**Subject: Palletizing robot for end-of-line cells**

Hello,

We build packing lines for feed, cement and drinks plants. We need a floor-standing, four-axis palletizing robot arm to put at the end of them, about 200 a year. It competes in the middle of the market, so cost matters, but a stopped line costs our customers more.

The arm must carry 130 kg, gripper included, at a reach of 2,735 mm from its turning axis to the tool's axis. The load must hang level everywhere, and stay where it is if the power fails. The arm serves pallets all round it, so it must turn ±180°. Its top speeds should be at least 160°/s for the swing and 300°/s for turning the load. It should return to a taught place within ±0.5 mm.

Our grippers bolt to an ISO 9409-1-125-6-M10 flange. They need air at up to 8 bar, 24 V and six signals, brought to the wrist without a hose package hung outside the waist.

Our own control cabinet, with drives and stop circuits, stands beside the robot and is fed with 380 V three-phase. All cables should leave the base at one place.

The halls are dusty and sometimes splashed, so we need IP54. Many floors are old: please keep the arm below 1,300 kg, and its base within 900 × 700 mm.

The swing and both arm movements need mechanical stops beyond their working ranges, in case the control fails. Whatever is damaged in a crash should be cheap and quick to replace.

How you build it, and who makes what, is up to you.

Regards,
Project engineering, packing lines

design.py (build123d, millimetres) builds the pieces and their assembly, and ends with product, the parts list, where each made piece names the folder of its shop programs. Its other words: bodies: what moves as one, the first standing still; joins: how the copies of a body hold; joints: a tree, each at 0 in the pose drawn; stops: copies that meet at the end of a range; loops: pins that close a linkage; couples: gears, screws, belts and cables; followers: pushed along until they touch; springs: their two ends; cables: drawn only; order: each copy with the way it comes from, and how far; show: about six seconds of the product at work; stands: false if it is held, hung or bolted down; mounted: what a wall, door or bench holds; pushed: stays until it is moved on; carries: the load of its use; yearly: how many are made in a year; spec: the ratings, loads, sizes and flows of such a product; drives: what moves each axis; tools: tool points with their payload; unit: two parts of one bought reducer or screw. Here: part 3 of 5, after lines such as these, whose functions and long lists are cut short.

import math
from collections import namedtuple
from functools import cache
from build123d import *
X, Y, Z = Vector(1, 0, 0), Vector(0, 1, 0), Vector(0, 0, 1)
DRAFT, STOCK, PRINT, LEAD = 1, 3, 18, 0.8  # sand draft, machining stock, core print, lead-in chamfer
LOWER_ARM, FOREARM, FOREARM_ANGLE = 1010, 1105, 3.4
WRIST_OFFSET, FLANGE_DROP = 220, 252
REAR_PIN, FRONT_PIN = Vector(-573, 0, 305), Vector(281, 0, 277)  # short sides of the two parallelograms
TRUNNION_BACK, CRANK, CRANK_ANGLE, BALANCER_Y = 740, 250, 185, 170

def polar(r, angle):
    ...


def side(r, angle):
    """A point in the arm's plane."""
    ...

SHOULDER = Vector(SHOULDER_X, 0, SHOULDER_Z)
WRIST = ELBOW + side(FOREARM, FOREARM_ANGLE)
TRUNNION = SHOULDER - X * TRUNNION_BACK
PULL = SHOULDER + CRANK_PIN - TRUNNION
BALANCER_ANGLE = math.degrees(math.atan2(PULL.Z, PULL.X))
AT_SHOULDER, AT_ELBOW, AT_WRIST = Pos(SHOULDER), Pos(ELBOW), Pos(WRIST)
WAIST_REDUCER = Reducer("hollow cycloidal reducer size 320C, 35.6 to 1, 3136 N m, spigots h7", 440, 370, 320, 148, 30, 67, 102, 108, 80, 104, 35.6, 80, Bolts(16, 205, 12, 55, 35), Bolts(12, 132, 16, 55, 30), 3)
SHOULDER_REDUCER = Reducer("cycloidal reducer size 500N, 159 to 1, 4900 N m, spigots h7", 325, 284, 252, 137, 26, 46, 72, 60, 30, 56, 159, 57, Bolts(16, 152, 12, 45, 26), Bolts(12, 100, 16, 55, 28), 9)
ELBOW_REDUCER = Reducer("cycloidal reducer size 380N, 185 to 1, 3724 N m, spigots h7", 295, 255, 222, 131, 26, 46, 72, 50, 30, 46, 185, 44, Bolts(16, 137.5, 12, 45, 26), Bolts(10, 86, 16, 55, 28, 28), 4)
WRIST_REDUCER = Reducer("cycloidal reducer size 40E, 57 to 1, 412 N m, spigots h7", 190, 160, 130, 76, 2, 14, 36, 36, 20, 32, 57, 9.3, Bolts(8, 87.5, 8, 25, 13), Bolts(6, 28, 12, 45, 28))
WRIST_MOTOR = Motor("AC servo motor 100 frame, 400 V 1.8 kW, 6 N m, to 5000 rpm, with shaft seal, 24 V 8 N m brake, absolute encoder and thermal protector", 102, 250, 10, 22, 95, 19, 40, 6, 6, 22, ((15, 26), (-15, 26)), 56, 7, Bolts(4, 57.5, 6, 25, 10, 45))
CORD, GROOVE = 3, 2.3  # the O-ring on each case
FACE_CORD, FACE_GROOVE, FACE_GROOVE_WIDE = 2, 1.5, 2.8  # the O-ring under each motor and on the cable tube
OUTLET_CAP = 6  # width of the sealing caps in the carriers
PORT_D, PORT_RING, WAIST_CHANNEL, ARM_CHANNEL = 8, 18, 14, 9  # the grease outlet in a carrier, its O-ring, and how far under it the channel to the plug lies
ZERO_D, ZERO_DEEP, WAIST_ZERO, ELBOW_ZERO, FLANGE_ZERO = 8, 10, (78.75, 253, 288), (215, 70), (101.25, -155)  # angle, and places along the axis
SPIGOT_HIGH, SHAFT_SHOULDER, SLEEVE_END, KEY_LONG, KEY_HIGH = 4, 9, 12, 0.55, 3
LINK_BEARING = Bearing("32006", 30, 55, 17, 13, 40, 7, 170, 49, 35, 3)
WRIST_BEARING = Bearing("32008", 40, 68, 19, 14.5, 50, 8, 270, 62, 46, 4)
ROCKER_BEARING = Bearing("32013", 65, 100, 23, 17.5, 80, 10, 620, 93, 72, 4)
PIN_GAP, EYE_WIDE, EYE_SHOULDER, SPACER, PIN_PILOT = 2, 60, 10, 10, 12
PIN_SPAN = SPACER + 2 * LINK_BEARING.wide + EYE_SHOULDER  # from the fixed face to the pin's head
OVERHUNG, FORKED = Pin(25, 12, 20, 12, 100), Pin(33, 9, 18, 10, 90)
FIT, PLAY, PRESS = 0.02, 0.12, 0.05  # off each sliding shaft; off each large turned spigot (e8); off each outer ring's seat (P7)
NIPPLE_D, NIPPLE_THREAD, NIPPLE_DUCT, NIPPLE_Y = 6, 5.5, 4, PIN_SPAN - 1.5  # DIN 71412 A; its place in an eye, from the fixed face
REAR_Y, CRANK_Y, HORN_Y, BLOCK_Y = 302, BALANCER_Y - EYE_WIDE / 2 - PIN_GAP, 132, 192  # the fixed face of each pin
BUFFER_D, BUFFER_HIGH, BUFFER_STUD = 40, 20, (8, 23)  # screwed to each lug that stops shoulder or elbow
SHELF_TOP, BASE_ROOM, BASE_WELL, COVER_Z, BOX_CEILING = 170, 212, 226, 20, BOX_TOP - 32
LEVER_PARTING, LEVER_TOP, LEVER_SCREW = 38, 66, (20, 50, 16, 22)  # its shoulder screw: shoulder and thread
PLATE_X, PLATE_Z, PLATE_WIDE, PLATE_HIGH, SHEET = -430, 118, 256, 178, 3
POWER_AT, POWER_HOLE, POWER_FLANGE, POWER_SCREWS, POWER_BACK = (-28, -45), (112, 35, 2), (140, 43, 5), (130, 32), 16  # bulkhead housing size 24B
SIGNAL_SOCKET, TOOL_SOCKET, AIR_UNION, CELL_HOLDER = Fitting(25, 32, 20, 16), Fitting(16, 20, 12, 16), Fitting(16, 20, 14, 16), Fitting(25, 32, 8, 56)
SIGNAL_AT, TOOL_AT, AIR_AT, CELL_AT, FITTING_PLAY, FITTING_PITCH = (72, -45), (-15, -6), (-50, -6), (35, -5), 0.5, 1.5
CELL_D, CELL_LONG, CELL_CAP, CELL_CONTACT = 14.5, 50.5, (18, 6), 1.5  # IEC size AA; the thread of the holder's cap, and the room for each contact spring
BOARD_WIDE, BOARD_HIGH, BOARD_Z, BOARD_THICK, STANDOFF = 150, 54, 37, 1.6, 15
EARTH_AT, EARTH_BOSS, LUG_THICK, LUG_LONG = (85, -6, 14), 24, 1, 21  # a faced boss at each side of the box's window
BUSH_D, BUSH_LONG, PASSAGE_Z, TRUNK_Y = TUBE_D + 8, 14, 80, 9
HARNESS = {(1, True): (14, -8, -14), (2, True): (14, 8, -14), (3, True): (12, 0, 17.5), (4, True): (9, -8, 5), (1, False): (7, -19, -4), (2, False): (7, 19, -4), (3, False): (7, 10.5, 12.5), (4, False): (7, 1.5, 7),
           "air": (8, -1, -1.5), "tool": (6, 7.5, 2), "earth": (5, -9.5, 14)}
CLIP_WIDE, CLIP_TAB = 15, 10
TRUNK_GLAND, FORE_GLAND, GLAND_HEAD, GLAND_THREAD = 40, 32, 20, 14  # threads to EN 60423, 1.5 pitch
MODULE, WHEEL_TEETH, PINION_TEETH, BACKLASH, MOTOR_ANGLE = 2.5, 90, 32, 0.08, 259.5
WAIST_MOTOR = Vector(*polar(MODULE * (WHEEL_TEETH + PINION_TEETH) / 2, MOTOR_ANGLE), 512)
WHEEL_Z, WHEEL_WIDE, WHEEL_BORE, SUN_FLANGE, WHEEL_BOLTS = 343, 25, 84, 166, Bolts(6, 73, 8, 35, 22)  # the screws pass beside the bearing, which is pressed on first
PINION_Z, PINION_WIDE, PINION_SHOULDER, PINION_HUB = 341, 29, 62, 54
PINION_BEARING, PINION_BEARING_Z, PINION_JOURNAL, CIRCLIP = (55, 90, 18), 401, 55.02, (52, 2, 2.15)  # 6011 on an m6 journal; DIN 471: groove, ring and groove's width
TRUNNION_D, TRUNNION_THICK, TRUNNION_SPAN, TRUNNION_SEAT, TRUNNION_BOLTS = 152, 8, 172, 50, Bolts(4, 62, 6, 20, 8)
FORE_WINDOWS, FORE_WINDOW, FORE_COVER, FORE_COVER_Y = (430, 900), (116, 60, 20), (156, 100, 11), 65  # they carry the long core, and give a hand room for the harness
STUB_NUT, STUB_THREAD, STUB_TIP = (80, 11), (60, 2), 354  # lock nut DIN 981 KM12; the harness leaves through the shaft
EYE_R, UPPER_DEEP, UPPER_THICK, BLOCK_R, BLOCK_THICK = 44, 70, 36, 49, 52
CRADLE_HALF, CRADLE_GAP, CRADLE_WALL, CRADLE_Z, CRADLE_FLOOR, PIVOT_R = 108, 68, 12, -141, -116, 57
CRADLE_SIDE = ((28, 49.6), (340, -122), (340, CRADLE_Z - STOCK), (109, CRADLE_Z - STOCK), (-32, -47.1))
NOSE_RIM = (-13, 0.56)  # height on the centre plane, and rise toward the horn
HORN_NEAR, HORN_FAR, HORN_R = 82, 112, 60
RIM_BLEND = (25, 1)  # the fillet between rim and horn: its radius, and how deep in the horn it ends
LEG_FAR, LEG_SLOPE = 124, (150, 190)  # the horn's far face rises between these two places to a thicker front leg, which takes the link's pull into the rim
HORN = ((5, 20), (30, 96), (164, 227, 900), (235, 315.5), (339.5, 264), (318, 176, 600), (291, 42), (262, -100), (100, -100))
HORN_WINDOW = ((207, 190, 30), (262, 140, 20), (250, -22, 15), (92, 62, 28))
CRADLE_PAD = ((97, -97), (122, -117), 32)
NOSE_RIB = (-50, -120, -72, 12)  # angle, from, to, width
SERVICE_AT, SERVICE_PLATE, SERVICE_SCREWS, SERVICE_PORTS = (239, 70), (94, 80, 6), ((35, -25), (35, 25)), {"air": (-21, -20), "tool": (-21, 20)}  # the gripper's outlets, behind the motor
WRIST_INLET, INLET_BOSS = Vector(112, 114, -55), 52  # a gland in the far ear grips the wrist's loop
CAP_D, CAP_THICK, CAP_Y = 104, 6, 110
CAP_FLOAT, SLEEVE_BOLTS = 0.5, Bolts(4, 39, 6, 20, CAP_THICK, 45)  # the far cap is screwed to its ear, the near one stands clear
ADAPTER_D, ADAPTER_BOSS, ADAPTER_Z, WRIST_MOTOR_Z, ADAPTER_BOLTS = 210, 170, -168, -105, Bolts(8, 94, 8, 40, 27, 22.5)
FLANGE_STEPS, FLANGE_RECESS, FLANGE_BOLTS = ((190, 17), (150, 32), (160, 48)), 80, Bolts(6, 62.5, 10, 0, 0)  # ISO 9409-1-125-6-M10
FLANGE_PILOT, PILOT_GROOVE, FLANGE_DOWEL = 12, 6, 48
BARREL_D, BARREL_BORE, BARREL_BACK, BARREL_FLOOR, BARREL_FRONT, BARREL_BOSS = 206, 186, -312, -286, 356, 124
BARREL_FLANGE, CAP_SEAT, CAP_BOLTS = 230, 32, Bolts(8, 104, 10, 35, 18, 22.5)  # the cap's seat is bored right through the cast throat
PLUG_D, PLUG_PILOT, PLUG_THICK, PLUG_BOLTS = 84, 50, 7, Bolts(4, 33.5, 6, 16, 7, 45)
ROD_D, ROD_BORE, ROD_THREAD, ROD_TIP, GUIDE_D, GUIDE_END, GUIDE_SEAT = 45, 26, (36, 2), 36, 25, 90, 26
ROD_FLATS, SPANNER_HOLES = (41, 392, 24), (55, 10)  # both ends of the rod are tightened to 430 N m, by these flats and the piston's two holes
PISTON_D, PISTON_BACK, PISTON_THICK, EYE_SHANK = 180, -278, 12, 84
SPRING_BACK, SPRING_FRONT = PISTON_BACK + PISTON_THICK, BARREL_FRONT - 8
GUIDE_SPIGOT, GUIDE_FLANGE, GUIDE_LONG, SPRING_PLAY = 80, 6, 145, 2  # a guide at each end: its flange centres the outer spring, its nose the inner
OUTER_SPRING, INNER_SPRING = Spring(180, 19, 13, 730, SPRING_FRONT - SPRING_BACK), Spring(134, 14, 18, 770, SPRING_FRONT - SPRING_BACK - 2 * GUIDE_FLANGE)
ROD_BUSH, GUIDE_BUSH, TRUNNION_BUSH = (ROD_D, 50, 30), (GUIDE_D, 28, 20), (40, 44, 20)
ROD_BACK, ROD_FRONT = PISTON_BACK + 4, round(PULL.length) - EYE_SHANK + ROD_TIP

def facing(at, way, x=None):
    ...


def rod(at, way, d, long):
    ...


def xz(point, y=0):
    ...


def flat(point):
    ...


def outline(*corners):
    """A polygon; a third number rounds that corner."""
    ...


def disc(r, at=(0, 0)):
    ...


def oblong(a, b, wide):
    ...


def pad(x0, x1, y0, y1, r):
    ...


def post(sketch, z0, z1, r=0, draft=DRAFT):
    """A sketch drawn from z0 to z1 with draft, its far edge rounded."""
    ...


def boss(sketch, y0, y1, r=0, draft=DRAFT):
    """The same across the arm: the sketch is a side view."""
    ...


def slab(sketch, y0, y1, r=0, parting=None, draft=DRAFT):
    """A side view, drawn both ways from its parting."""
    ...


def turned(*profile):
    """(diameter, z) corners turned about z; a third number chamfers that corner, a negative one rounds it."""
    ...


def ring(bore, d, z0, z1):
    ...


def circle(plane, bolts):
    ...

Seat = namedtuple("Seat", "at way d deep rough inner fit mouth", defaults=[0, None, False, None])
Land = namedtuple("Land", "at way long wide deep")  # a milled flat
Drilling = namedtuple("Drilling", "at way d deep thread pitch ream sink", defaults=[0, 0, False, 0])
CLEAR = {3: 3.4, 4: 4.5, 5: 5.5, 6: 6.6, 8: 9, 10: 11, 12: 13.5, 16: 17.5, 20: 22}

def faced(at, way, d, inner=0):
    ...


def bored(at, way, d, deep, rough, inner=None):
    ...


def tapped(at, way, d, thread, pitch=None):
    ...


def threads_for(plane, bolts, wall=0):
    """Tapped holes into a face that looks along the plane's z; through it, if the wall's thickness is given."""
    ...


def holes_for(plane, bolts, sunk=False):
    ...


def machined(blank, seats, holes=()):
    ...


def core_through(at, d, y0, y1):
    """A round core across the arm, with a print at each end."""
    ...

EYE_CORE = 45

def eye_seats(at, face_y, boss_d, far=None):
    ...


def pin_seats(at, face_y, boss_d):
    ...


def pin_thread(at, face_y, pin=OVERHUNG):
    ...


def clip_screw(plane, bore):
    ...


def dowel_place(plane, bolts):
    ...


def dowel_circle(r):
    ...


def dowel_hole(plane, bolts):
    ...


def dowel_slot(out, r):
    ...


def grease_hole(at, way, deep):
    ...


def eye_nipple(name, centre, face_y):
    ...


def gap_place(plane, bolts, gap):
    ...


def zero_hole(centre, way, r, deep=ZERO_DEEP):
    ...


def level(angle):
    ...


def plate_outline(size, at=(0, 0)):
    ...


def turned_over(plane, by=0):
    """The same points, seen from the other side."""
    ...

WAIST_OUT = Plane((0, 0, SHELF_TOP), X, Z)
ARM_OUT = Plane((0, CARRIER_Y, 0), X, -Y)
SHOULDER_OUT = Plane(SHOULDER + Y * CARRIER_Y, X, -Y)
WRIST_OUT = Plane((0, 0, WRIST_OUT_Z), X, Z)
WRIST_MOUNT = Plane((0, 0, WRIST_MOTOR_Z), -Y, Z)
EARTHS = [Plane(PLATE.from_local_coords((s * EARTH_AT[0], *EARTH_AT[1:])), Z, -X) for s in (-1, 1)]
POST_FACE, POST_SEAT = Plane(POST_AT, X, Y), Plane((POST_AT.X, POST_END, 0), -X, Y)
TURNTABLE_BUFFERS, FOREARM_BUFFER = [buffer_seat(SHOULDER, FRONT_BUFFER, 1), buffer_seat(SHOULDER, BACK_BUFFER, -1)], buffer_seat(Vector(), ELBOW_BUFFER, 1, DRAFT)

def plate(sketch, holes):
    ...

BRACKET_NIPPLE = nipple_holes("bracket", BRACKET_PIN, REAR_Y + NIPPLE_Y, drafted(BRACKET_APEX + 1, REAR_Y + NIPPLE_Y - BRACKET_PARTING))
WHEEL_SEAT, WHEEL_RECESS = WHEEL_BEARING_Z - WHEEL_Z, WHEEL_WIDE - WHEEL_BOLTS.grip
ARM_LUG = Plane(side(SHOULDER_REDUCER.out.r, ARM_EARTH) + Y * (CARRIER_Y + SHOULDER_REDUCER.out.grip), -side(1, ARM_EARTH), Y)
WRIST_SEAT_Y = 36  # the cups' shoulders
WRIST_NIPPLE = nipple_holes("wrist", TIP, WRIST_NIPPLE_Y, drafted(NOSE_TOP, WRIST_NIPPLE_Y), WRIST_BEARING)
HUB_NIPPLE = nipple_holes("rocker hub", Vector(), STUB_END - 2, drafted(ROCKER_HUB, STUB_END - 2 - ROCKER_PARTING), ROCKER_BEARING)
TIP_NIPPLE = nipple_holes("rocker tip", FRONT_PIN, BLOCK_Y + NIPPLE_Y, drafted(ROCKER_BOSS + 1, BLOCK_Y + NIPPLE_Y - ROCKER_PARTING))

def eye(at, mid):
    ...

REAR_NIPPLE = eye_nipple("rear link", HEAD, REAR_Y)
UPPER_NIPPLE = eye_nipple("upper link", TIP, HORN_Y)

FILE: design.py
def pin_profile(pin):
    tip, d, top, seat = 0.5 - PIN_PILOT, LINK_BEARING.bore - FIT, PIN_SPAN + pin.head, PIN_SPAN + pin.seat
    return ((CLEAR[pin.d], tip), (d, tip, 1), (d, PIN_SPAN), (LINK_BEARING.seal - FIT, PIN_SPAN, 1), (LINK_BEARING.seal - FIT, top, 1), (pin.recess, top), (pin.recess, seat), (CLEAR[pin.d], seat))


LINK_PIN, FORK_PIN = pin_profile(OVERHUNG), pin_profile(FORKED)
PIN_SPACER = ((LINK_BEARING.bore, 0, 0.5), (LINK_BEARING.seal - FIT, 0, 0.3), (LINK_BEARING.seal - FIT, SPACER, LEAD), (LINK_BEARING.bore, SPACER, 0.5))


@cache
def make_link_pin():
    return turned(*LINK_PIN)


@cache
def make_fork_pin():
    return turned(*FORK_PIN)


@cache
def make_pin_spacer():
    return turned(*PIN_SPACER)


RING_LAND, RING_WAIST = 6, 54  # the long ring is waisted between two lands, for the grease to pass
RING_STOCK = 0.45  # the stock on each face covers the 0.64 by which two bearings may stand wider


def ring_profile(bearing, long, grinding=0):
    """Between the two cones of a pair: it takes the screw's clamping force past the rollers, and is ground to suit to set their preload.
    Its collar lies in the shoulder's bore and keeps it within 0.5 of the axis until the pin is in; its two necks stand clear of the cages."""
    bore, d, neck, collar, edge = bearing.bore + 0.2, bearing.ring, bearing.cage, bearing.shoulder - 1, 0.5 + grinding
    near, far = neck + RING_LAND, long - neck - RING_LAND
    waist = [(collar, near), (RING_WAIST, near), (RING_WAIST, far), (collar, far)] if near < far else []
    return ((bore, -grinding, edge), (d, -grinding, edge), (d, neck), (collar, neck), *waist, (collar, long - neck), (d, long - neck), (d, long + grinding, edge), (bore, long + grinding, edge))


@cache
def make_link_ring():
    return turned(*ring_profile(LINK_BEARING, EYE_SHOULDER))


def make_rocker_ring():
    return turned(*ring_profile(ROCKER_BEARING, EYE_SHOULDER))


def make_wrist_ring():
    return turned(*ring_profile(WRIST_BEARING, 2 * WRIST_SEAT_Y))


# ================================================================ wrist
AXIS_4 = X * WRIST_OFFSET


@cache
def wrist_skin():
    plan = post(disc(CRADLE_HALF + 1, (WRIST_OFFSET, 0)) + pad(-80, WRIST_OFFSET + 1, -CRADLE_HALF - 2, CRADLE_HALF + 2, 1), CRADLE_Z - 10, 80, draft=0)
    high, rise = NOSE_RIM
    r, y = RIM_BLEND[0], HORN_NEAR + RIM_BLEND[1]
    edge = ((CRADLE_HALF - 1, high + rise * CRADLE_HALF), (y + 3, high + rise * (y + 3)), (y, high + rise * y + r), (y, high + rise * y, r), (-CRADLE_HALF + 1, high - rise * CRADLE_HALF))
    rim = Plane.YZ.location * post(outline((-CRADLE_HALF + 1, CRADLE_FLOOR), (CRADLE_HALF - 1, CRADLE_FLOOR), *edge), WRIST_OFFSET + 25, 340, draft=0)
    thin = post(outline((0, HORN_FAR), (LEG_SLOPE[0], HORN_FAR), (LEG_SLOPE[1], LEG_FAR), (LEG_SLOPE[1], LEG_FAR + 1), (0, LEG_FAR + 1)), CRADLE_Z, FRONT_PIN.Z + HORN_R, draft=0)
    between = outline((-80, -130), (48, -130), (48, -84), (100, CRADLE_FLOOR), (WRIST_OFFSET, CRADLE_FLOOR), (WRIST_OFFSET, 100), (-80, 100))
    with BuildPart() as part:
        add(slab(disc(PIVOT_R) + outline(*CRADLE_SIDE), -CRADLE_HALF, CRADLE_HALF, draft=0))
        add(rim)
        add(plan, mode=Mode.INTERSECT)
        add(boss(between, -CRADLE_GAP, CRADLE_GAP, draft=0), mode=Mode.SUBTRACT)
        add(rod(AXIS_4 + Z * CRADLE_FLOOR, Z, 2 * (CRADLE_HALF - CRADLE_WALL), 250), mode=Mode.SUBTRACT)
        add(slab(outline(*HORN) - outline(*HORN_WINDOW), HORN_NEAR, LEG_FAR, 4, draft=0) - thin)
        add(slab(disc(HORN_R + 0.5, flat(FRONT_PIN)), HORN_NEAR - 0.5, HORN_Y + STOCK, 4, draft=0))
        add([boss(disc(CAP_D / 2 + 1), s * 100, s * (CAP_Y + STOCK), draft=0) for s in (-1, 1)])
        add(boss(disc(INLET_BOSS / 2, flat(WRIST_INLET)), HORN_NEAR + 10, WRIST_INLET.Y + STOCK, draft=0))
        add(boss(oblong(*CRADLE_PAD), 5 - CRADLE_HALF, -CRADLE_HALF - 4, 2, 0))
        add(rod(Vector(68, 0, -108), side(1, 236), 24, 14))
        angle, low, top, wide = NOSE_RIB
        add(Plane(AXIS_4, Z, level(angle)).location * post(oblong((low, 0), (top, 0), wide), CRADLE_HALF - 4, CRADLE_HALF + 3, 1.5, 0))
    return part.part


@cache
def wrist_room():
    return rod(AXIS_4 + Z * (CRADLE_Z - 30), Z, ADAPTER_BOSS - 6, 60) + core_through(Vector(), WRIST_BEARING.seal - 8, -CAP_Y, CAP_Y)


CRADLE_FACE = Plane(AXIS_4 + Z * CRADLE_Z, X, -Z)
WRIST_SEATS = [faced(CRADLE_FACE.origin, -Z, 330, ADAPTER_BOSS - 10), bored(AXIS_4 + Z * (CRADLE_FLOOR + 1), -Z, ADAPTER_BOSS, CRADLE_FLOOR - CRADLE_Z + 1, ADAPTER_BOSS - 6),
               *[seat for s in (-1, 1) for seat in (faced(Y * s * CAP_Y, Y * s, CAP_D + 6, 36), bored(Y * s * (CRADLE_GAP - 1), Y * s, WRIST_BEARING.seal, CAP_Y - CRADLE_GAP + 1, WRIST_BEARING.seal - 8))],
               *pin_seats(FRONT_PIN, HORN_Y, 2 * HORN_R + 2),
               faced(WRIST_INLET, Y, INLET_BOSS + 4), Seat(xz(flat(WRIST_INLET), CRADLE_GAP - 1), Y, FORE_GLAND - FITTING_PITCH, WRIST_INLET.Y - CRADLE_GAP + 1)]
INLET_THREAD = GLAND_THREAD + 4
FAR_EAR, SERVICE = Plane(Y * CAP_Y, X, Y), Plane(xz(SERVICE_AT, LEG_FAR + SHEET), X, -Y)
WRIST_HOLES = [*threads_for(CRADLE_FACE, ADAPTER_BOLTS), pin_thread(FRONT_PIN, HORN_Y), *threads_for(FAR_EAR, SLEEVE_BOLTS), *[tapped(SERVICE.from_local_coords((*at, SHEET)), -Y, 6, 12) for at in SERVICE_SCREWS]]
SERVICE_HOLES = [*[(at, CLEAR[6]) for at in SERVICE_SCREWS], *[(at, AIR_UNION.d + FITTING_PLAY) for at in SERVICE_PORTS.values()]]


def make_wrist_cradle():
    with BuildPart() as part:
        add(machined(wrist_skin() - wrist_room(), WRIST_SEATS, WRIST_HOLES))
        add(rod(WRIST_INLET, -Y, FORE_GLAND, INLET_THREAD), mode=Mode.SUBTRACT)
    return part.part


def make_service_plate():
    return plate(plate_outline(SERVICE_PLATE), SERVICE_HOLES)


CONE_Y, SHAFT_END, SLEEVE_D = WRIST_SEAT_Y + WRIST_BEARING.wide, 99, WRIST_BEARING.seal - FIT
NEAR_CAP = -CAP_Y - CAP_FLOAT
WRIST_SHAFT = ((0, NEAR_CAP - CAP_THICK), (CAP_D, NEAR_CAP - CAP_THICK, 1.5), (CAP_D, NEAR_CAP), (SLEEVE_D, NEAR_CAP), (SLEEVE_D, -CONE_Y, 1), (WRIST_BEARING.bore - FIT, -CONE_Y), (WRIST_BEARING.bore - FIT, SHAFT_END, 1), (0, SHAFT_END))
WRIST_SHAFT_HOLES = [tapped(Z * SHAFT_END, -Z, 16, 32)]
WRIST_SLEEVE = ((WRIST_BEARING.bore, CONE_Y, LEAD), (SLEEVE_D, CONE_Y, 1), (SLEEVE_D, CAP_Y), (CAP_D, CAP_Y), (CAP_D, CAP_Y + CAP_THICK, 1.5), (CLEAR[16], CAP_Y + CAP_THICK), (CLEAR[16], SHAFT_END + 1), (WRIST_BEARING.bore, SHAFT_END + 1))
WRIST_SLEEVE_HOLES = holes_for(Plane.XY.offset(CAP_Y + CAP_THICK), SLEEVE_BOLTS)
ADAPTER_ROOF, ADAPTER_RECESS = WRIST_MOTOR_Z - 18, WRIST_MOTOR.spigot + 2 * FACE_GROOVE_WIDE
MOTOR_ADAPTER = ((WRIST_REDUCER.spigot, ADAPTER_Z, LEAD), (ADAPTER_D, ADAPTER_Z, 0.5), (ADAPTER_D, CRADLE_Z, 0.5), (ADAPTER_BOSS - PLAY, CRADLE_Z), (ADAPTER_BOSS - PLAY, WRIST_MOTOR_Z, 1), (ADAPTER_RECESS, WRIST_MOTOR_Z, 0.2),
                 (ADAPTER_RECESS, WRIST_MOTOR_Z - FACE_GROOVE), (WRIST_MOTOR.spigot, WRIST_MOTOR_Z - FACE_GROOVE, 0.3), (WRIST_MOTOR.spigot, ADAPTER_ROOF), (WRIST_REDUCER.spigot - 16, ADAPTER_ROOF), (WRIST_REDUCER.spigot - 16, CRADLE_Z - 1), (WRIST_REDUCER.spigot, CRADLE_Z - 1))
ADAPTER_FACE = Plane(Z * ADAPTER_Z, X, -Z)
WRIST_GREASE = [grease_hole(Vector(s * 63, 0, WRIST_MOTOR_Z), -Z, 20) for s in (-1, 1)]
ADAPTER_HOLES = [*holes_for(ADAPTER_FACE, ADAPTER_BOLTS, True), *threads_for(ADAPTER_FACE, WRIST_REDUCER.case), *threads_for(WRIST_MOUNT, WRIST_MOTOR.bolts, WRIST_MOTOR_Z - ADAPTER_ROOF), *WRIST_GREASE,
                 zero_hole(Z * FLANGE_ZERO[1], level(FLANGE_ZERO[0]), ADAPTER_D / 2)]
(TOP_D, TOP_Z), (NECK_D, NECK_Z), (FACE_D, FACE_Z) = FLANGE_STEPS
PILOT_D, PILOT_RING = WRIST_REDUCER.outlet - FIT, WRIST_REDUCER.outlet - 2 * FACE_GROOVE
TOOL_FLANGE = ((0, FLANGE_PILOT), (PILOT_D, FLANGE_PILOT, LEAD), (PILOT_D, PILOT_GROOVE + FACE_GROOVE_WIDE), (PILOT_RING, PILOT_GROOVE + FACE_GROOVE_WIDE), (PILOT_RING, PILOT_GROOVE), (PILOT_D, PILOT_GROOVE),
               (PILOT_D, 0), (TOP_D, 0, 1), (TOP_D, -TOP_Z, 1), (NECK_D, -TOP_Z), (NECK_D, -NECK_Z), (FACE_D, -NECK_Z), (FACE_D, -FACE_Z, 1),
               (FLANGE_RECESS, -FACE_Z, LEAD), (FLANGE_RECESS, -WRIST_REDUCER.out.grip), (0, -WRIST_REDUCER.out.grip))
TOOL_FACE = Plane(Z * -FACE_Z, X, -Z)
FLANGE_PORT = grease_hole(Z * -WRIST_REDUCER.out.grip, Z, WRIST_REDUCER.out.grip + FLANGE_PILOT + 2)  # the wrist reducer's outlet
TOOL_FLANGE_SEATS = [dowel_slot(Plane.XY, WRIST_REDUCER)]
TOOL_FLANGE_HOLES = [*holes_for(Plane.XY, WRIST_REDUCER.out), *[tapped(at, Z, FLANGE_BOLTS.d, 18) for at in circle(TOOL_FACE, FLANGE_BOLTS)], dowel_hole(TOOL_FACE, FLANGE_BOLTS),
                     FLANGE_PORT, zero_hole(Z * -TOP_Z / 2, level(FLANGE_ZERO[0]), TOP_D / 2)]


def make_wrist_shaft():
    return machined(turned(*WRIST_SHAFT), [], WRIST_SHAFT_HOLES)


def make_wrist_sleeve():
    return machined(turned(*WRIST_SLEEVE), [], WRIST_SLEEVE_HOLES)


def make_motor_adapter():
    return machined(turned(*MOTOR_ADAPTER), [], ADAPTER_HOLES)


def make_tool_flange():
    return machined(turned(*TOOL_FLANGE), TOOL_FLANGE_SEATS, TOOL_FLANGE_HOLES)


# ================================================================ balancer; its pieces lie along z, the trunnions along y
@cache
def barrel_skin():
    with BuildPart() as part:
        add(turned((0, BARREL_BACK), (PLUG_D + 16, BARREL_BACK), (BARREL_D - 4, BARREL_BACK + 8, -24), (BARREL_D, BARREL_BACK + 60), (BARREL_D, BARREL_FRONT - 42), (BARREL_FLANGE, BARREL_FRONT - 30), (BARREL_FLANGE + 1, BARREL_FRONT + STOCK), (0, BARREL_FRONT + STOCK)))
        add([boss(disc(36), s * 85, s * (BARREL_BOSS + STOCK), 2) for s in (-1, 1)])
    return part.part


@cache
def barrel_room():
    return turned((0, BARREL_BACK - 40), (PLUG_D + 16, BARREL_BACK - 40), (PLUG_D + 16, BARREL_BACK), (PLUG_PILOT - 6, BARREL_BACK), (PLUG_PILOT - 6, BARREL_FLOOR + 4), (70, BARREL_FLOOR + 4), (80, BARREL_FLOOR), (BARREL_BORE, BARREL_FLOOR, -8), (BARREL_BORE, BARREL_FRONT - 30),
                  (BARREL_BORE - 4, BARREL_FRONT - 20), (BARREL_BORE - 4, BARREL_FRONT + STOCK), (BARREL_FLANGE + 1, BARREL_FRONT + STOCK), (BARREL_FLANGE + 1, BARREL_FRONT + 60), (0, BARREL_FRONT + 60))


BARREL_MOUTH, PLUG_FACE = Plane(Z * BARREL_FRONT, X, Z), Plane(Z * (BARREL_BACK + PLUG_THICK), X, -Z)
BARREL_SEATS = [faced(BARREL_MOUTH.origin, Z, BARREL_FLANGE + 6, BARREL_BORE - 8), bored(Z * (BARREL_FRONT - CAP_SEAT), Z, BARREL_BORE + 2, CAP_SEAT, BARREL_BORE - 4),
                Seat(PLUG_FACE.origin, -Z, PLUG_D + 1, PLUG_THICK + 1, PLUG_PILOT - 6), bored(Z * (BARREL_FLOOR + 5), -Z, PLUG_PILOT, BARREL_FLOOR + 5 - PLUG_FACE.origin.Z, PLUG_PILOT - 6),
                *[seat for s in (-1, 1) for seat in (faced(Y * s * BARREL_BOSS, Y * s, 78), bored(Y * s * (BARREL_BOSS - 22), Y * s, TRUNNION_BUSH[1], 22, 0))]]
# Two M10 screws through the floor lift the piston off the plug, to pin or free the rod's eye with the arm upright; in use the holes are vents
JACK_HOLES = [tapped(Vector(0, s * 68, BARREL_BACK + 2), Z, 10, 28) for s in (-1, 1)]
BARREL_HOLES = [*threads_for(BARREL_MOUTH, CAP_BOLTS), *threads_for(PLUG_FACE, PLUG_BOLTS), *JACK_HOLES]


def make_barrel():
    return machined(barrel_skin() - barrel_room(), BARREL_SEATS, BARREL_HOLES)


CAP_TOP, RELIEF = BARREL_FRONT + CAP_BOLTS.grip, 4
BUSH_Z, CAP_FOOT = CAP_TOP - ROD_BUSH[2], SPRING_FRONT - 20
BARREL_CAP = ((ROD_D + 2, CAP_FOOT), (GUIDE_SPIGOT, CAP_FOOT, 2), (GUIDE_SPIGOT, SPRING_FRONT), (BARREL_BORE + 2 - PLAY, SPRING_FRONT, 1), (BARREL_BORE + 2 - PLAY, BARREL_FRONT),
              (BARREL_FLANGE, BARREL_FRONT), (BARREL_FLANGE, CAP_TOP, 1.5), (ROD_BUSH[1], CAP_TOP, LEAD), (ROD_BUSH[1], BUSH_Z), (ROD_D + 2, BUSH_Z))
BARREL_CAP_HOLES = [*holes_for(Plane.XY.offset(CAP_TOP), CAP_BOLTS), Drilling(Vector(-32, 0, CAP_TOP), -Z, 6, CAP_TOP - CAP_FOOT + 2)]  # the last is the vent
PLUG_TOP = BARREL_FLOOR + 4
GUIDE_FOOT, GUIDE_BORE, GUIDE_TIGHT = PLUG_TOP - GUIDE_SEAT, GUIDE_D - 1, 0.07  # the guide rod is pressed in
REAR_PLUG = ((0, BARREL_BACK - 4), (22, BARREL_BACK - 4, 1), (22, BARREL_BACK), (PLUG_D, BARREL_BACK, 0.5), (PLUG_D, BARREL_BACK + PLUG_THICK), (PLUG_PILOT - FIT, BARREL_BACK + PLUG_THICK), (PLUG_PILOT - FIT, PLUG_TOP, 1),
             (GUIDE_BORE, PLUG_TOP, LEAD), (GUIDE_BORE, GUIDE_FOOT), (0, GUIDE_FOOT))
REAR_PLUG_HOLES = holes_for(Plane(Z * BARREL_BACK, X, -Z), PLUG_BOLTS, True)
GUIDE_ROD = ((0, GUIDE_FOOT), (GUIDE_BORE + GUIDE_TIGHT, GUIDE_FOOT, 1), (GUIDE_BORE + GUIDE_TIGHT, PLUG_TOP), (GUIDE_D, PLUG_TOP + RELIEF), (GUIDE_D, GUIDE_END, 2), (0, GUIDE_END))
PISTON_FRONT, ROD_NECK = ROD_BACK + ROD_TIP, ROD_THREAD[0] - 3
PISTON = ((ROD_THREAD[0], PISTON_BACK), (PISTON_D, PISTON_BACK, 3), (PISTON_D, SPRING_BACK, 1), (GUIDE_SPIGOT, SPRING_BACK), (GUIDE_SPIGOT, PISTON_FRONT, 2), (ROD_THREAD[0], PISTON_FRONT))
PISTON_HOLES = [Drilling(Vector(s * SPANNER_HOLES[0], 0, PISTON_BACK), Z, SPANNER_HOLES[1], PISTON_THICK + 2) for s in (-1, 1)]
GUIDE_RIM, GUIDE_NOSE = (s.outer - 2 * s.wire - SPRING_PLAY for s in (OUTER_SPRING, INNER_SPRING))
SPRING_GUIDE = ((GUIDE_SPIGOT - 0.08, 0, 1), (GUIDE_RIM, 0, 0.5), (GUIDE_RIM, GUIDE_FLANGE, 1), (GUIDE_NOSE, GUIDE_FLANGE), (GUIDE_NOSE, GUIDE_LONG, 5), (GUIDE_SPIGOT - 0.08, GUIDE_LONG, 1))
ROD_SHOULDER = ROD_FRONT - ROD_TIP
PISTON_ROD = ((GUIDE_BUSH[1], ROD_BACK, 0.5), (ROD_THREAD[0], ROD_BACK, 1.5), (ROD_THREAD[0], PISTON_FRONT - RELIEF), (ROD_NECK, PISTON_FRONT - RELIEF), (ROD_NECK, PISTON_FRONT), (ROD_D, PISTON_FRONT, LEAD), (ROD_D, ROD_SHOULDER, LEAD), (ROD_NECK, ROD_SHOULDER),
              (ROD_NECK, ROD_SHOULDER + RELIEF), (ROD_THREAD[0], ROD_SHOULDER + RELIEF), (ROD_THREAD[0], ROD_FRONT, 1.5), (ROD_BORE, ROD_FRONT), (ROD_BORE, ROD_BACK + GUIDE_BUSH[2]), (GUIDE_BUSH[1], ROD_BACK + GUIDE_BUSH[2]))
ROD_SEATS = [Land(Vector(s * ROD_FLATS[0] / 2, 0, ROD_FLATS[1]), X * s, ROD_D + 5, ROD_FLATS[2], (ROD_D - ROD_FLATS[0]) / 2 + 0.5) for s in (-1, 1)]
SPIGOT_END = BARREL_BOSS + 0.3 - TRUNNION_SPAN
TRUNNION_PIN = ((0, TRUNNION_THICK), (TRUNNION_D, TRUNNION_THICK, 1.5), (TRUNNION_D, 0), (TRUNNION_SEAT - FIT, 0), (TRUNNION_SEAT - FIT, SPIGOT_END, LEAD), (TRUNNION_BUSH[0] - 0.05, SPIGOT_END),
                (TRUNNION_BUSH[0] - 0.05, SPIGOT_END - TRUNNION_BUSH[2], 1), (0, SPIGOT_END - TRUNNION_BUSH[2]))
TRUNNION_HOLES = holes_for(Plane.XY.offset(TRUNNION_THICK), TRUNNION_BOLTS, True)


def make_barrel_cap():
    return machined(turned(*BARREL_CAP), [], BARREL_CAP_HOLES)


def make_rear_plug():
    return machined(turned(*REAR_PLUG), [], REAR_PLUG_HOLES)


def make_guide_rod():
    return turned(*GUIDE_ROD)


def make_piston():
    return machined(turned(*PISTON), [], PISTON_HOLES)


def make_piston_rod():
    return machined(turned(*PISTON_ROD), ROD_SEATS)


@cache
def make_spring_guide():
    return turned(*SPRING_GUIDE)


@cache
def make_trunnion():
    return machined(turned(*TRUNNION_PIN), [], TRUNNION_HOLES)


def spring_tube(spring):
    return ring(spring.outer - 2 * spring.wire, spring.outer, 0, spring.fitted)


def make_outer_spring():
    return spring_tube(OUTER_SPRING)


def make_inner_spring():
    return spring_tube(INNER_SPRING)


EYE_END = ROD_SHOULDER - PULL.length


@cache
def rod_eye_skin():
    with BuildPart() as part:
        add(slab(outline((-EYE_R + 1, 0), (-37, EYE_END - STOCK), (37, EYE_END - STOCK), (EYE_R - 1, 0)), -27, 27, 6))
        add(eye(Vector(), 0))
    return part.part


@cache
def rod_eye_room():
    return core_through(Vector(), EYE_CORE, -33, 33)


ROD_EYE_SEATS = [*eye_seats(Vector(), -EYE_WIDE / 2 - PIN_GAP, 2 * EYE_R), faced(Z * EYE_END, -Z, 100), Seat(Z * (EYE_END + ROD_TIP + 12), -Z, ROD_THREAD[0] - ROD_THREAD[1], ROD_TIP + 12)]
ROD_EYE_THREAD, ROD_NIPPLE = ROD_TIP + 4, eye_nipple("rod eye", Vector(), -EYE_WIDE / 2 - PIN_GAP)


def make_rod_eye():
    with BuildPart() as part:
        add(machined(rod_eye_skin() - rod_eye_room(), ROD_EYE_SEATS, ROD_NIPPLE))
        add(rod(Z * EYE_END, Z, ROD_THREAD[0], ROD_EYE_THREAD), mode=Mode.SUBTRACT)
    return part.part


# ================================================================ bought: reducers; the output face lies on z = 0
def reducer_sizes(r):
    """Where the discs begin and end, the main bearings' width, bore and outside, the spur gears' width, the cranks' circle."""
    inner = 0.9 * r.carrier
    return round(0.42 * r.long), round(0.68 * r.long), round(0.1 * r.long), inner, (r.carrier + r.spigot) / 2, round(0.09 * r.long), (r.bore + inner) / 4


def make_reducer_case(r):
    a, b, w, inner, outer, gear, cranks = reducer_sizes(r)
    with BuildPart() as part:
        add(turned((outer, r.nose), (r.spigot - FIT, r.nose, 1), (r.spigot - FIT, r.flange), (r.d, r.flange, 1), (r.d, r.seat, 1), (r.spigot - FIT, r.seat), (r.spigot - FIT, r.seat + 4), (r.spigot - 2 * GROOVE, r.seat + 4), (r.spigot - 2 * GROOVE, r.seat + 8),
                   (r.spigot - FIT, r.seat + 8), (r.spigot - FIT, b + w, 1), (outer, b + w), (outer, b), (r.carrier + 1, b), (r.carrier + 1, a), (outer, a)))
        with Locations((0, 0, (a + b) / 2)), PolarLocations(r.carrier / 2, 40):
            Cylinder(0.018 * r.carrier, b - a - 1)  # ring pins
        places, sunk = circle(Plane.XY.offset(r.flange), r.case), r.seat - r.case.grip - r.flange
        add([rod(at, Z, CLEAR[r.case.d], r.seat - r.flange) for at in places] + [rod(at, Z, 14, sunk) for at in places if sunk], mode=Mode.SUBTRACT)
    return part.part


def carrier_holes(r):
    return threads_for(turned_over(Plane.XY), r.out._replace(start=-r.out.start))


def make_reducer_carrier(r):
    a, b, w, inner, outer, gear, cranks = reducer_sizes(r)
    web, top = (inner - r.bore) / 2, r.long - gear - 1
    with BuildPart() as part:
        add(turned((r.outlet, 0, 0.5), (r.carrier - FIT, 0, 1), (r.carrier - FIT, a - w), (inner, a - w), (inner, a), (r.outlet, a)))
        add(turned((r.bore, b), (inner, b), (inner, b + w), (r.carrier, b + w), (r.carrier, top), (r.bore, top)))
        with Locations((0, 0, (a + b) / 2)), PolarLocations(cranks, 3, 60):
            Cylinder(0.27 * web, b - a)  # posts
        with Locations((0, 0, a - 6)), PolarLocations(cranks, 3):
            Cylinder(0.15 * web, r.long, align=(Align.CENTER, Align.CENTER, Align.MIN), mode=Mode.SUBTRACT)
        add([rod(h.at, Z, h.d, h.thread) for h in carrier_holes(r)] + [rod(dowel_place(Plane.XY, dowel_circle(r)), Z, 10, 12)], mode=Mode.SUBTRACT)
        if r.port:
            add(rod(gap_place(Plane.XY, r.out, r.port), Z, PORT_D, a), mode=Mode.SUBTRACT)
    return part.part


THROW = 1.2


@cache
def make_reducer_disc(r):
    a, b, w, inner, outer, gear, cranks = reducer_sizes(r)
    web, mean = (inner - r.bore) / 2, 0.482 * r.carrier - 2 * THROW - 0.4
    with BuildPart() as part:
        with BuildSketch():
            with BuildLine():
                Spline(*[polar(mean + THROW * (-1) ** k, 180 * k / 39) for k in range(78)], periodic=True)
            make_face()
            Circle(r.bore / 2 + THROW, mode=Mode.SUBTRACT)
            with PolarLocations(cranks, 3):
                Circle(0.25 * web, mode=Mode.SUBTRACT)
            with PolarLocations(cranks, 3, 60):
                Circle(0.27 * web + 2 * THROW, mode=Mode.SUBTRACT)
        extrude(amount=(b - a) / 2 - 1.5)
    return part.part


def disc_places(r):
    a, b = reducer_sizes(r)[:2]
    return [Pos(THROW, 0, a + 1), Pos(-THROW, 0, (a + b) / 2 + 0.5)]


@cache
def make_reducer_crank(r):
    """Crankshaft with its two eccentrics and its spur gear, drawn at the pitch circle."""
    a, b, w, inner, outer, gear, cranks = reducer_sizes(r)
    web = (inner - r.bore) / 2
    with BuildPart() as part:
        add(rod(Z * (a - 6), Z, 0.3 * web, r.long - a))
        add([rod(place.position, Z, 0.5 * web, (b - a) / 2 - 1.5) for place in disc_places(r)])
        add(rod(Z * (r.long - gear), Z, 2 * cranks - r.sleeve - 0.6, gear))
    return part.part


def crank_places(r):
    return [Pos(*polar(reducer_sizes(r)[6], 120 * k)) for k in range(3)]


@cache
def make_reducer_bearing(r):
    a, b, w, inner, outer, gear, cranks = reducer_sizes(r)
    return turned((inner + 0.04, 0.02, 0.5), (outer, 0, 0.5), (outer, w, 0.5), (inner + 0.04, w - 0.02, 0.5))


def bearing_places(r):
    a, b, w = reducer_sizes(r)[:3]
    return [Pos(0, 0, a - w), Pos(0, 0, b)]


def make_seal(shaft, d, wide, bite=0):
    """Lip seal; its closed side lies on z = 0, and the shaft stretches its lip by the bite."""
    mid = (shaft + d) / 2
    return turned((shaft + 2, 0), (d, 0, 0.4), (d, wide), (mid + 3, wide), (mid + 3, 2), (mid - 1, 2), (mid - 1, wide - 1), (shaft + 2, wide - 1), (shaft - bite, 0.7 * wide), (shaft - bite, 0.5 * wide))


def make_reducer_seal(r):
    outer = reducer_sizes(r)[4]
    return make_seal(r.carrier, outer, 8, 0.14 * (outer - r.carrier))


@cache
def make_o_ring(bore, cord):
    with BuildPart() as part:
        with BuildSketch(Plane.XZ), Locations(((bore + cord) / 2, 0)):
            Circle(cord / 2)
        revolve(axis=Axis.Z)
    return part.part


def make_reducer_o_ring(r):
    return make_o_ring(r.spigot - 2 * GROOVE, CORD)


def make_motor_o_ring(m):
    return make_o_ring(math.ceil(m.spigot), FACE_CORD)


@cache
def make_outlet_cap(d):
    return turned((0, 0), (d, 0), (d, OUTLET_CAP, 0.5), (d - 4, OUTLET_CAP), (d - 4, 1.5), (0, 1.5))


def make_input_gear(r, m):
    """Keyed on the motor's shaft; drawn from the motor's flange face."""
    with BuildPart() as part:
        add(turned((m.shaft, -SHAFT_SHOULDER, LEAD), (r.sleeve, -SHAFT_SHOULDER, 1), (r.sleeve, -m.stub - SLEEVE_END, 1), (CLEAR[m.tapped], -m.stub - SLEEVE_END), (CLEAR[m.tapped], -m.stub), (m.shaft, -m.stub)))
        Box(m.shaft / 2 + KEY_HIGH + 0.3, m.key, m.stub - 4, align=(Align.MIN, Align.CENTER, Align.MAX), mode=Mode.SUBTRACT)
    return part.part

SUN_TOP = WHEEL_Z + WHEEL_RECESS - SHELF_TOP


def make_sun_gear():
    r = WAIST_REDUCER
    with BuildPart() as part:
        add(turned((WHEEL_BORE, r.long - 30), (r.sleeve, r.long - 30), (r.sleeve, SUN_TOP - 16), (SUN_FLANGE - FIT, SUN_TOP - 16), (SUN_FLANGE - FIT, SUN_TOP, 0.5), (WHEEL_BORE, SUN_TOP)))
        add([rod(at, -Z, WHEEL_BOLTS.d, 16) for at in circle(Plane.XY.offset(SUN_TOP), WHEEL_BOLTS)], mode=Mode.SUBTRACT)
    return part.part


# ================================================================ bought: servo motors; the flange face lies on z = 0, the plugs point along x
def motor_sizes(m):
    """The frame's bore, the air gap's diameter, and where the stator begins and ends, the rear shield begins and the brake ends."""
    return 0.86 * m.square, 0.5 * m.square, round(0.12 * m.long), round(0.58 * m.long), round(0.64 * m.long), round(0.84 * m.long)


SHIELD = 14


@cache
def make_motor_frame(m):
    bore, gap, front, back, shield, brake = motor_sizes(m)
    with BuildPart() as part:
        with BuildSketch():
            RectangleRounded(m.square, m.square, m.scallop / 2)
            with PolarLocations(m.bolts.r, 4, 45):
                Circle(CLEAR[m.bolts.d] / 2, mode=Mode.SUBTRACT)
        extrude(amount=m.flange)
        with BuildSketch(Plane.XY.offset(m.flange)):
            Rectangle(m.square, m.square)
            with GridLocations(m.square, m.square, 2, 2):
                Circle(m.scallop, mode=Mode.SUBTRACT)
        extrude(amount=m.long - m.flange)
        chamfer(part.faces().sort_by(Axis.Z)[-1].edges(), 1)
        add(turned((0, 0), (m.spigot - FIT, 0), (m.spigot - FIT, -SPIGOT_HIGH, 0.5), (0, -SPIGOT_HIGH)))
        add([rod(Vector(m.square / 2 - 1, y, m.long - m.plugs_back), X, m.plug, long + 1) for y, long in m.plugs])
        race, hole = 2 * m.shaft + 5, m.shaft + 6
        add(turned((0, -5), (hole, -5), (hole, 6), (race, 6), (race, 6 + SHIELD), (bore, 6 + SHIELD), (bore, shield), (race, shield), (race, shield + SHIELD), (bore, shield + SHIELD), (bore, m.long - 6), (0, m.long - 6)), mode=Mode.SUBTRACT)
    return part.part


def make_motor_stator(m):
    bore, gap, front, back, shield, brake = motor_sizes(m)
    return turned((gap + 10, front - 8), (bore - 12, front - 8, -3), (bore - 12, front), (bore, front), (bore, back), (bore - 12, back), (bore - 12, back + 8, -3), (gap + 10, back + 8), (gap + 10, back), (gap + 1, back), (gap + 1, front), (gap + 10, front))


@cache
def make_motor_rotor(m):
    bore, gap, front, back, shield, brake = motor_sizes(m)
    journal, disc_z = m.shaft + 5, shield + SHIELD + 3
    with BuildPart() as part:
        add(turned((0, 32 - m.stub), (m.tapped, 32 - m.stub), (m.tapped, -m.stub), (m.shaft, -m.stub, 1), (m.shaft, -3), (journal, -3), (journal, 6.02 + SHIELD), (journal + 8, 6.02 + SHIELD), (journal + 8, front), (gap, front), (gap, back), (journal + 8, back),
                   (journal + 8, shield - 0.02), (journal, shield - 0.02), (journal, disc_z), (0.6 * m.square, disc_z), (0.6 * m.square, disc_z + 5), (m.shaft, disc_z + 5), (m.shaft, brake), (10, brake), (10, brake + 12), (0, brake + 12)))
        with BuildSketch(Plane.YZ.offset(m.shaft / 2 - KEY_HIGH)), Locations((0, -SHAFT_SHOULDER - 3 - KEY_LONG * m.stub / 2)):
            SlotOverall(KEY_LONG * m.stub, m.key - FIT, rotation=90)  # the key that comes with the motor
        extrude(amount=2 * KEY_HIGH)
    return part.part


@cache
def make_motor_bearing(m):
    return turned((m.shaft + 5.04, 0, 0.5), (2 * m.shaft + 5, 0, 0.5), (2 * m.shaft + 5, SHIELD, 0.5), (m.shaft + 5.04, SHIELD, 0.5))


def motor_bearing_places(m):
    return [Pos(0, 0, 6), Pos(0, 0, motor_sizes(m)[4])]


def make_motor_brake(m):
    bore, gap, front, back, shield, brake = motor_sizes(m)
    z, room = shield + SHIELD, 0.6 * m.square + 4
    return turned((room, z), (bore, z), (bore, brake), (m.shaft + 4, brake), (m.shaft + 4, z + 8.2), (room, z + 8.2))


def make_motor_encoder(m):
    z = motor_sizes(m)[5]
    return turned((10.2, z + 0.5), (m.shaft + 6, z + 0.5), (m.shaft + 6, z), (60, z), (60, z + 26, 2), (0, z + 26), (0, z + 13), (10.2, z + 13))


# ================================================================ bought: bearings, screws and fittings
def raceway(b, z):
    return b.d - 0.2 * (b.d - b.bore) - 0.5 * (b.cup - z)


@cache
def make_cup(b):
    """Outer ring of a taper roller bearing; its back lies on z = 0."""
    return turned((raceway(b, 0), 0), (b.d, 0, 1), (b.d, b.cup), (raceway(b, b.cup), b.cup))


@cache
def make_cone(b):
    """Inner ring with its rollers."""
    rib = b.bore + 0.45 * (b.d - b.bore)
    return turned((b.bore, 0, 0.3), (b.bore + 7, 0), (b.bore + 7, 1.5), (raceway(b, 1.5) - 0.04, 1.5), (raceway(b, b.cup) - 0.04, b.cup), (rib, b.cup + 1.5), (rib, b.wide), (b.bore, b.wide, 1))


def make_ball_ring(size, outer):
    """The outer ring of a ball bearing, or the inner with its balls."""
    bore, d, wide = size
    mid = (bore + d) / 2
    if outer:
        return turned((mid + 4, 0), (d, 0, 0.5), (d, wide, 0.5), (mid + 4, wide), (mid + 4, wide - 3), (mid + 7, wide / 2), (mid + 4, 3))
    return turned((bore, 0, 0.5), (mid - 4, 0), (mid - 4, 3.1), (mid + 3.96, 3.1), (mid + 6.9, wide / 2), (mid + 3.96, wide - 3.1), (mid - 4, wide - 3.1), (mid - 4, wide), (bore, wide, 0.5))


def make_circlip():
    with BuildPart() as part:
        with BuildSketch():
            with Locations((1, 0)):
                Circle(CIRCLIP[0] / 2 + 4)
            Circle(CIRCLIP[0] / 2, mode=Mode.SUBTRACT)
            with Locations((-CIRCLIP[0] / 2, 0)):
                Rectangle(14, 5, mode=Mode.SUBTRACT)
        extrude(amount=CIRCLIP[1])
    return part.part


@cache
def make_bush(size):
    return ring(size[0] + 0.04, size[1], 0, size[2])


@cache
def make_screw(d, long, sunk=False):
    """ISO 4762, or ISO 10642 if sunk."""
    head = {3: 5.5, 4: 7, 5: 8.5, 6: 10, 8: 13, 10: 16, 12: 18, 16: 24, 20: 30}[d]
    top = [(d, -0.62 * d), (2.24 * d, 0), (0, 0)] if sunk else [(d, 0), (head, 0), (head, d, 0.1 * d), (0, d)]
    with BuildPart() as part:
        add(turned((0, -long), (d, -long, 0.6 if d > 4 else 0.3), *top))
        with BuildSketch(Plane.XY.offset(0 if sunk else d)):
            RegularPolygon((0.31 if sunk else 0.41) * d, 6, major_radius=False)
        extrude(amount=-0.5 * d, mode=Mode.SUBTRACT)
    return part.part


def make_shoulder_screw():
    """ISO 7379; its shoulder stands on z = 0."""
    shoulder, long, d, threaded = LEVER_SCREW
    with BuildPart() as part:
        add(turned((0, -threaded), (d, -threaded, 1), (d, 0), (shoulder - 0.05, 0), (shoulder - 0.05, long), (30, long), (30, long + 14, 1), (0, long + 14)))
        with BuildSketch(Plane.XY.offset(long + 14)):
            RegularPolygon(5, 6, major_radius=False)
        extrude(amount=-8, mode=Mode.SUBTRACT)
    return part.part


def screws(plane, bolts, sunk=False):
    """Copies round a circle; the plane is the face that the screws go into."""
    return [facing(at + plane.z_dir * bolts.grip, plane.z_dir).location * make_screw(bolts.d, bolts.long, sunk) for at in circle(plane, bolts)]


@cache
def make_dowel():
    return turned((0, 0), (10, 0, 1), (10, 24, 1), (0, 24))


@cache
def make_grease_plug():
    with BuildPart() as part:
        add(turned((0, 1), (10, 1), (10, 9, 0.6), (0, 9)))
        with BuildSketch(Plane.XY.offset(1)):
            RegularPolygon(2.5, 6, major_radius=False)
        extrude(amount=4, mode=Mode.SUBTRACT)
    return part.part


@cache
def make_grease_nipple():
    """Its thread points to +z."""
    with BuildPart() as part:
        add(turned((2.5, NIPPLE_THREAD), (NIPPLE_D, NIPPLE_THREAD, 0.6), (NIPPLE_D, -3), (4.9, -4.4), (4.9, -5.8), (6.5, -6.8), (6.5, -7.9), (3.2, -10.5), (0, -10.5), (0, -3), (2.5, -3)))
        with BuildSketch():
            RegularPolygon(3.5, 6, major_radius=False)
            Circle(2, mode=Mode.SUBTRACT)
        extrude(amount=-3)
    return part.part


@cache
def make_buffer():
    """Its steel plate lies on z = 0."""
    d, long = BUFFER_STUD
    return turned((0, -long), (d, -long, 0.6), (d, 0), (BUFFER_D, 0), (BUFFER_D, BUFFER_HIGH, -2), (0, BUFFER_HIGH))


def make_stub_nut():
    d, high = STUB_NUT
    with BuildPart() as part:
        add(turned((STUB_THREAD[0], 0), (d, 0, 0.5), (d, high, 3), (STUB_THREAD[0], high)))
        with PolarLocations(d / 2, 4):
            Box(6, 7, 2 * high, mode=Mode.SUBTRACT)
    return part.part


def pierced(body, holes):
    """Split rubber seals and grips each of its cables."""
    with BuildPart() as part:
        add(body)
        add([rod(Vector(x, y, -2 * GLAND_HEAD), Z, d, 4 * GLAND_HEAD) for d, x, y in holes], mode=Mode.SUBTRACT)
    return part.part


def place_in(line, middle):
    return HARNESS[line][1] - middle[0], HARNESS[line][2] - middle[1]


def make_gland(d, lines, middle, way=1):
    """Its cap nut squeezes the insert. Its shoulder lies on z = 0, and its thread points to +z; way is -1 where the cables come out by the cap."""
    with BuildPart() as part:
        add(turned((0, -GLAND_HEAD), (d + 8, -GLAND_HEAD, -4), (d + 8, 0), (d, 0), (d, GLAND_THREAD, LEAD), (0, GLAND_THREAD)))
        with BuildSketch():
            RegularPolygon(d / 2 + 5, 6, major_radius=False)
        extrude(amount=-6)
    return pierced(part.part, [(HARNESS[line][0], x, way * y) for line in lines for x, y in [place_in(line, middle)]])


def make_harness_bush(way=1):
    """Its flange lies on z = 0; way is -1 where the cables go in by the flange."""
    return pierced(turned((0, -BUSH_LONG), (BUSH_D + 1, -BUSH_LONG, 1.5), (BUSH_D + 1, 0), (BUSH_D + 8, 0), (BUSH_D + 8, 4, -2), (0, 4)), [(d, way * x, y) for d, x, y in HARNESS.values()])


def make_clip(bore):
    """Rubber-lined P-clip; it stands on z = 0, and the cables pass along x."""
    r = bore / 2 + SHEET
    with BuildPart() as part:
        with BuildSketch(Plane.YZ):
            Rectangle(bore / 2 + CLIP_TAB + 7, SHEET, align=(Align.MIN, Align.MIN))
            with Locations((0, r + 0.1)):
                Circle(r)
                Circle(bore / 2, mode=Mode.SUBTRACT)
        extrude(amount=CLIP_WIDE / 2, both=True)
        add(rod(clip_screw(Plane.XY, bore), Z, CLEAR[6], SHEET), mode=Mode.SUBTRACT)
    return part.part


@cache
def make_earth_lug():
    with BuildPart() as part:
        with BuildSketch():
            SlotCenterPoint((7, 0), (14, 0), 11)
            Circle(3.2, mode=Mode.SUBTRACT)
        extrude(amount=LUG_THICK)
        add(rod(Vector(11, 0, 3.2), X, 6, LUG_LONG - 11))
    return part.part


def make_power_socket():
    """Bulkhead housing with a coding pin and six modules; its flange lies on z = 0, its leads leave toward +z."""
    long, wide, thick = POWER_FLANGE
    with BuildPart() as part:
        with BuildSketch():
            RectangleRounded(long, wide, 4)
            with GridLocations(*POWER_SCREWS, 2, 2):
                Circle(CLEAR[4] / 2, mode=Mode.SUBTRACT)
        extrude(amount=-thick)
        with BuildSketch(Plane.XY.offset(-thick)):
            RectangleRounded(POWER_HOLE[0] + 8, wide, 4)
            RectangleRounded(*POWER_HOLE, mode=Mode.SUBTRACT)
            with GridLocations(15, 10, 6, 3):
                Circle(2)
            with Locations((51, 12)):
                Circle(2.5)
        extrude(amount=-20)
        with BuildSketch():
            RectangleRounded(POWER_HOLE[0] - 2, POWER_HOLE[1] - 2, POWER_HOLE[2])
        extrude(amount=SHEET + POWER_BACK)
    return part.part


def fitting(f, *inside):
    """Its flange lies on z = 0, and its thread points to +z."""
    return turned((inside[-1][0], -f.front), (f.d - 2, -f.front, 0.5), (f.d - 2, -4), (f.flange, -4), (f.flange, 0), (f.d, 0), (f.d, SHEET + f.long, 1), *inside)


@cache
def make_socket(f):
    """Keyed round panel socket."""
    mouth = f.d - 6
    with BuildPart() as part:
        add(fitting(f, (0, SHEET + f.long), (0, -4), (mouth, -4)))
        with Locations((mouth / 2, 0, -4)):
            Box(2, 2, f.front - 4, align=(Align.CENTER, Align.CENTER, Align.MAX))
        with Locations((0, 0, -4)), PolarLocations(mouth / 4, 6):
            Cylinder(0.5, 6, align=(Align.CENTER, Align.CENTER, Align.MAX))
    return part.part


@cache
def make_air_union():
    hose, end = HARNESS["air"][0], SHEET + AIR_UNION.long
    return fitting(AIR_UNION, (hose, end), (hose, end - 12), (hose - 2, end - 12), (hose - 2, -2), (hose, -2))


CELL_Z = CELL_CAP[1] - CELL_HOLDER.front
CELL_FLOOR = CELL_Z + CELL_LONG + 2 * CELL_CONTACT


def make_cell_holder():
    return fitting(CELL_HOLDER, (0, SHEET + CELL_HOLDER.long), (0, CELL_FLOOR), (CELL_D + 0.5, CELL_FLOOR), (CELL_D + 0.5, CELL_Z + 2), (CELL_CAP[0], CELL_Z + 2))


def make_cell_cap():
    """The holder's two contact springs aren't drawn"""
    front = -CELL_HOLDER.front
    return turned((0, front - 10), (CELL_HOLDER.d, front - 10, 1), (CELL_HOLDER.d, front), (CELL_CAP[0], front), (CELL_CAP[0], CELL_Z, 0.5), (0, CELL_Z))


def make_cell():
    return turned((0, 0), (CELL_D, 0, 0.5), (CELL_D, CELL_LONG - 1.5, 0.5), (5, CELL_LONG - 1.5), (5, CELL_LONG), (0, CELL_LONG))


def nut_sizes(d):
    return (d + 4, 4) if d < TRUNK_GLAND else (d + 6, 5)


@cache
def make_socket_nut(d):
    flats, high = nut_sizes(d)
    with BuildPart() as part:
        with BuildSketch():
            RegularPolygon(flats / 2, 6, major_radius=False)
            Circle(d / 2, mode=Mode.SUBTRACT)
        extrude(amount=high)
    return part.part


@cache
def make_standoff():
    with BuildPart() as part:
        with BuildSketch():
            RegularPolygon(2.75, 6, major_radius=False)
            Circle(1.5, mode=Mode.SUBTRACT)
        extrude(amount=STANDOFF)
    return part.part


# ================================================================ where the pieces stand
AT_AXIS_4 = Pos(WRIST + AXIS_4)
AT_FOREARM = AT_ELBOW * Rot(0, -FOREARM_ANGLE, 0)
AT_BALANCER = Pos(TRUNNION + Y * BALANCER_Y) * Rot(0, 90 - BALANCER_ANGLE, 0)
ACROSS = Plane((0, 0, 0), X, Y).location  # a turned piece whose z runs across the arm
WHEEL_TURN, PINION_TURN = Rot(0, 0, MOTOR_ANGLE), Rot(0, 0, MOTOR_ANGLE + 180 / PINION_TEETH)
WAIST_CASE = WAIST_CARRIER = WAIST_OUT.location
SHOULDER_CASE = SHOULDER_CARRIER = SHOULDER_OUT.location
ELBOW_CASE, ELBOW_CARRIER = AT_FOREARM * ARM_OUT.location, AT_ELBOW * ARM_OUT.location
WRIST_CASE = WRIST_CARRIER = AT_AXIS_4 * WRIST_OUT.location
CARRIERS = ((WAIST_CARRIER, WAIST_REDUCER), (SHOULDER_CARRIER, SHOULDER_REDUCER), (ELBOW_CARRIER, ELBOW_REDUCER), (WRIST_CARRIER, WRIST_REDUCER))
AT_PINION = Pos(WAIST_MOTOR.X, WAIST_MOTOR.Y, PINION_Z) * PINION_TURN
AT_WINDOWS = [AT_FOREARM * Plane((at, FORE_COVER_Y, 0), X, Y).location for at in FORE_WINDOWS]
AT_LUGS = [*[earth.location for earth in EARTHS], AT_SHOULDER * ARM_LUG.location]
AT_PORTS = {line: AT_WRIST * SERVICE.location * Pos(*at) for line, at in SERVICE_PORTS.items()}
AT_POST, AT_REAR_LINK, AT_UPPER_LINK, AT_ROD_EYE = AT_FOREARM * POST_FACE.location, Pos(SHOULDER + REAR_PIN), Pos(FRONT_PIN) * AT_FOREARM, AT_BALANCER * Pos(0, 0, PULL.length)
AT_BUFFERS = [*[seat.location for seat in TURNTABLE_BUFFERS], AT_FOREARM * FOREARM_BUFFER.location]
# One nipple for each of the five pinned joints, then the rocker's hub and the wrist pivot
NIPPLE_HOLES = ((Pos(), BRACKET_NIPPLE), (AT_ROD_EYE, ROD_NIPPLE), (AT_REAR_LINK, REAR_NIPPLE), (AT_ELBOW, TIP_NIPPLE), (AT_UPPER_LINK, UPPER_NIPPLE), (AT_ELBOW, HUB_NIPPLE), (AT_FOREARM, WRIST_NIPPLE))
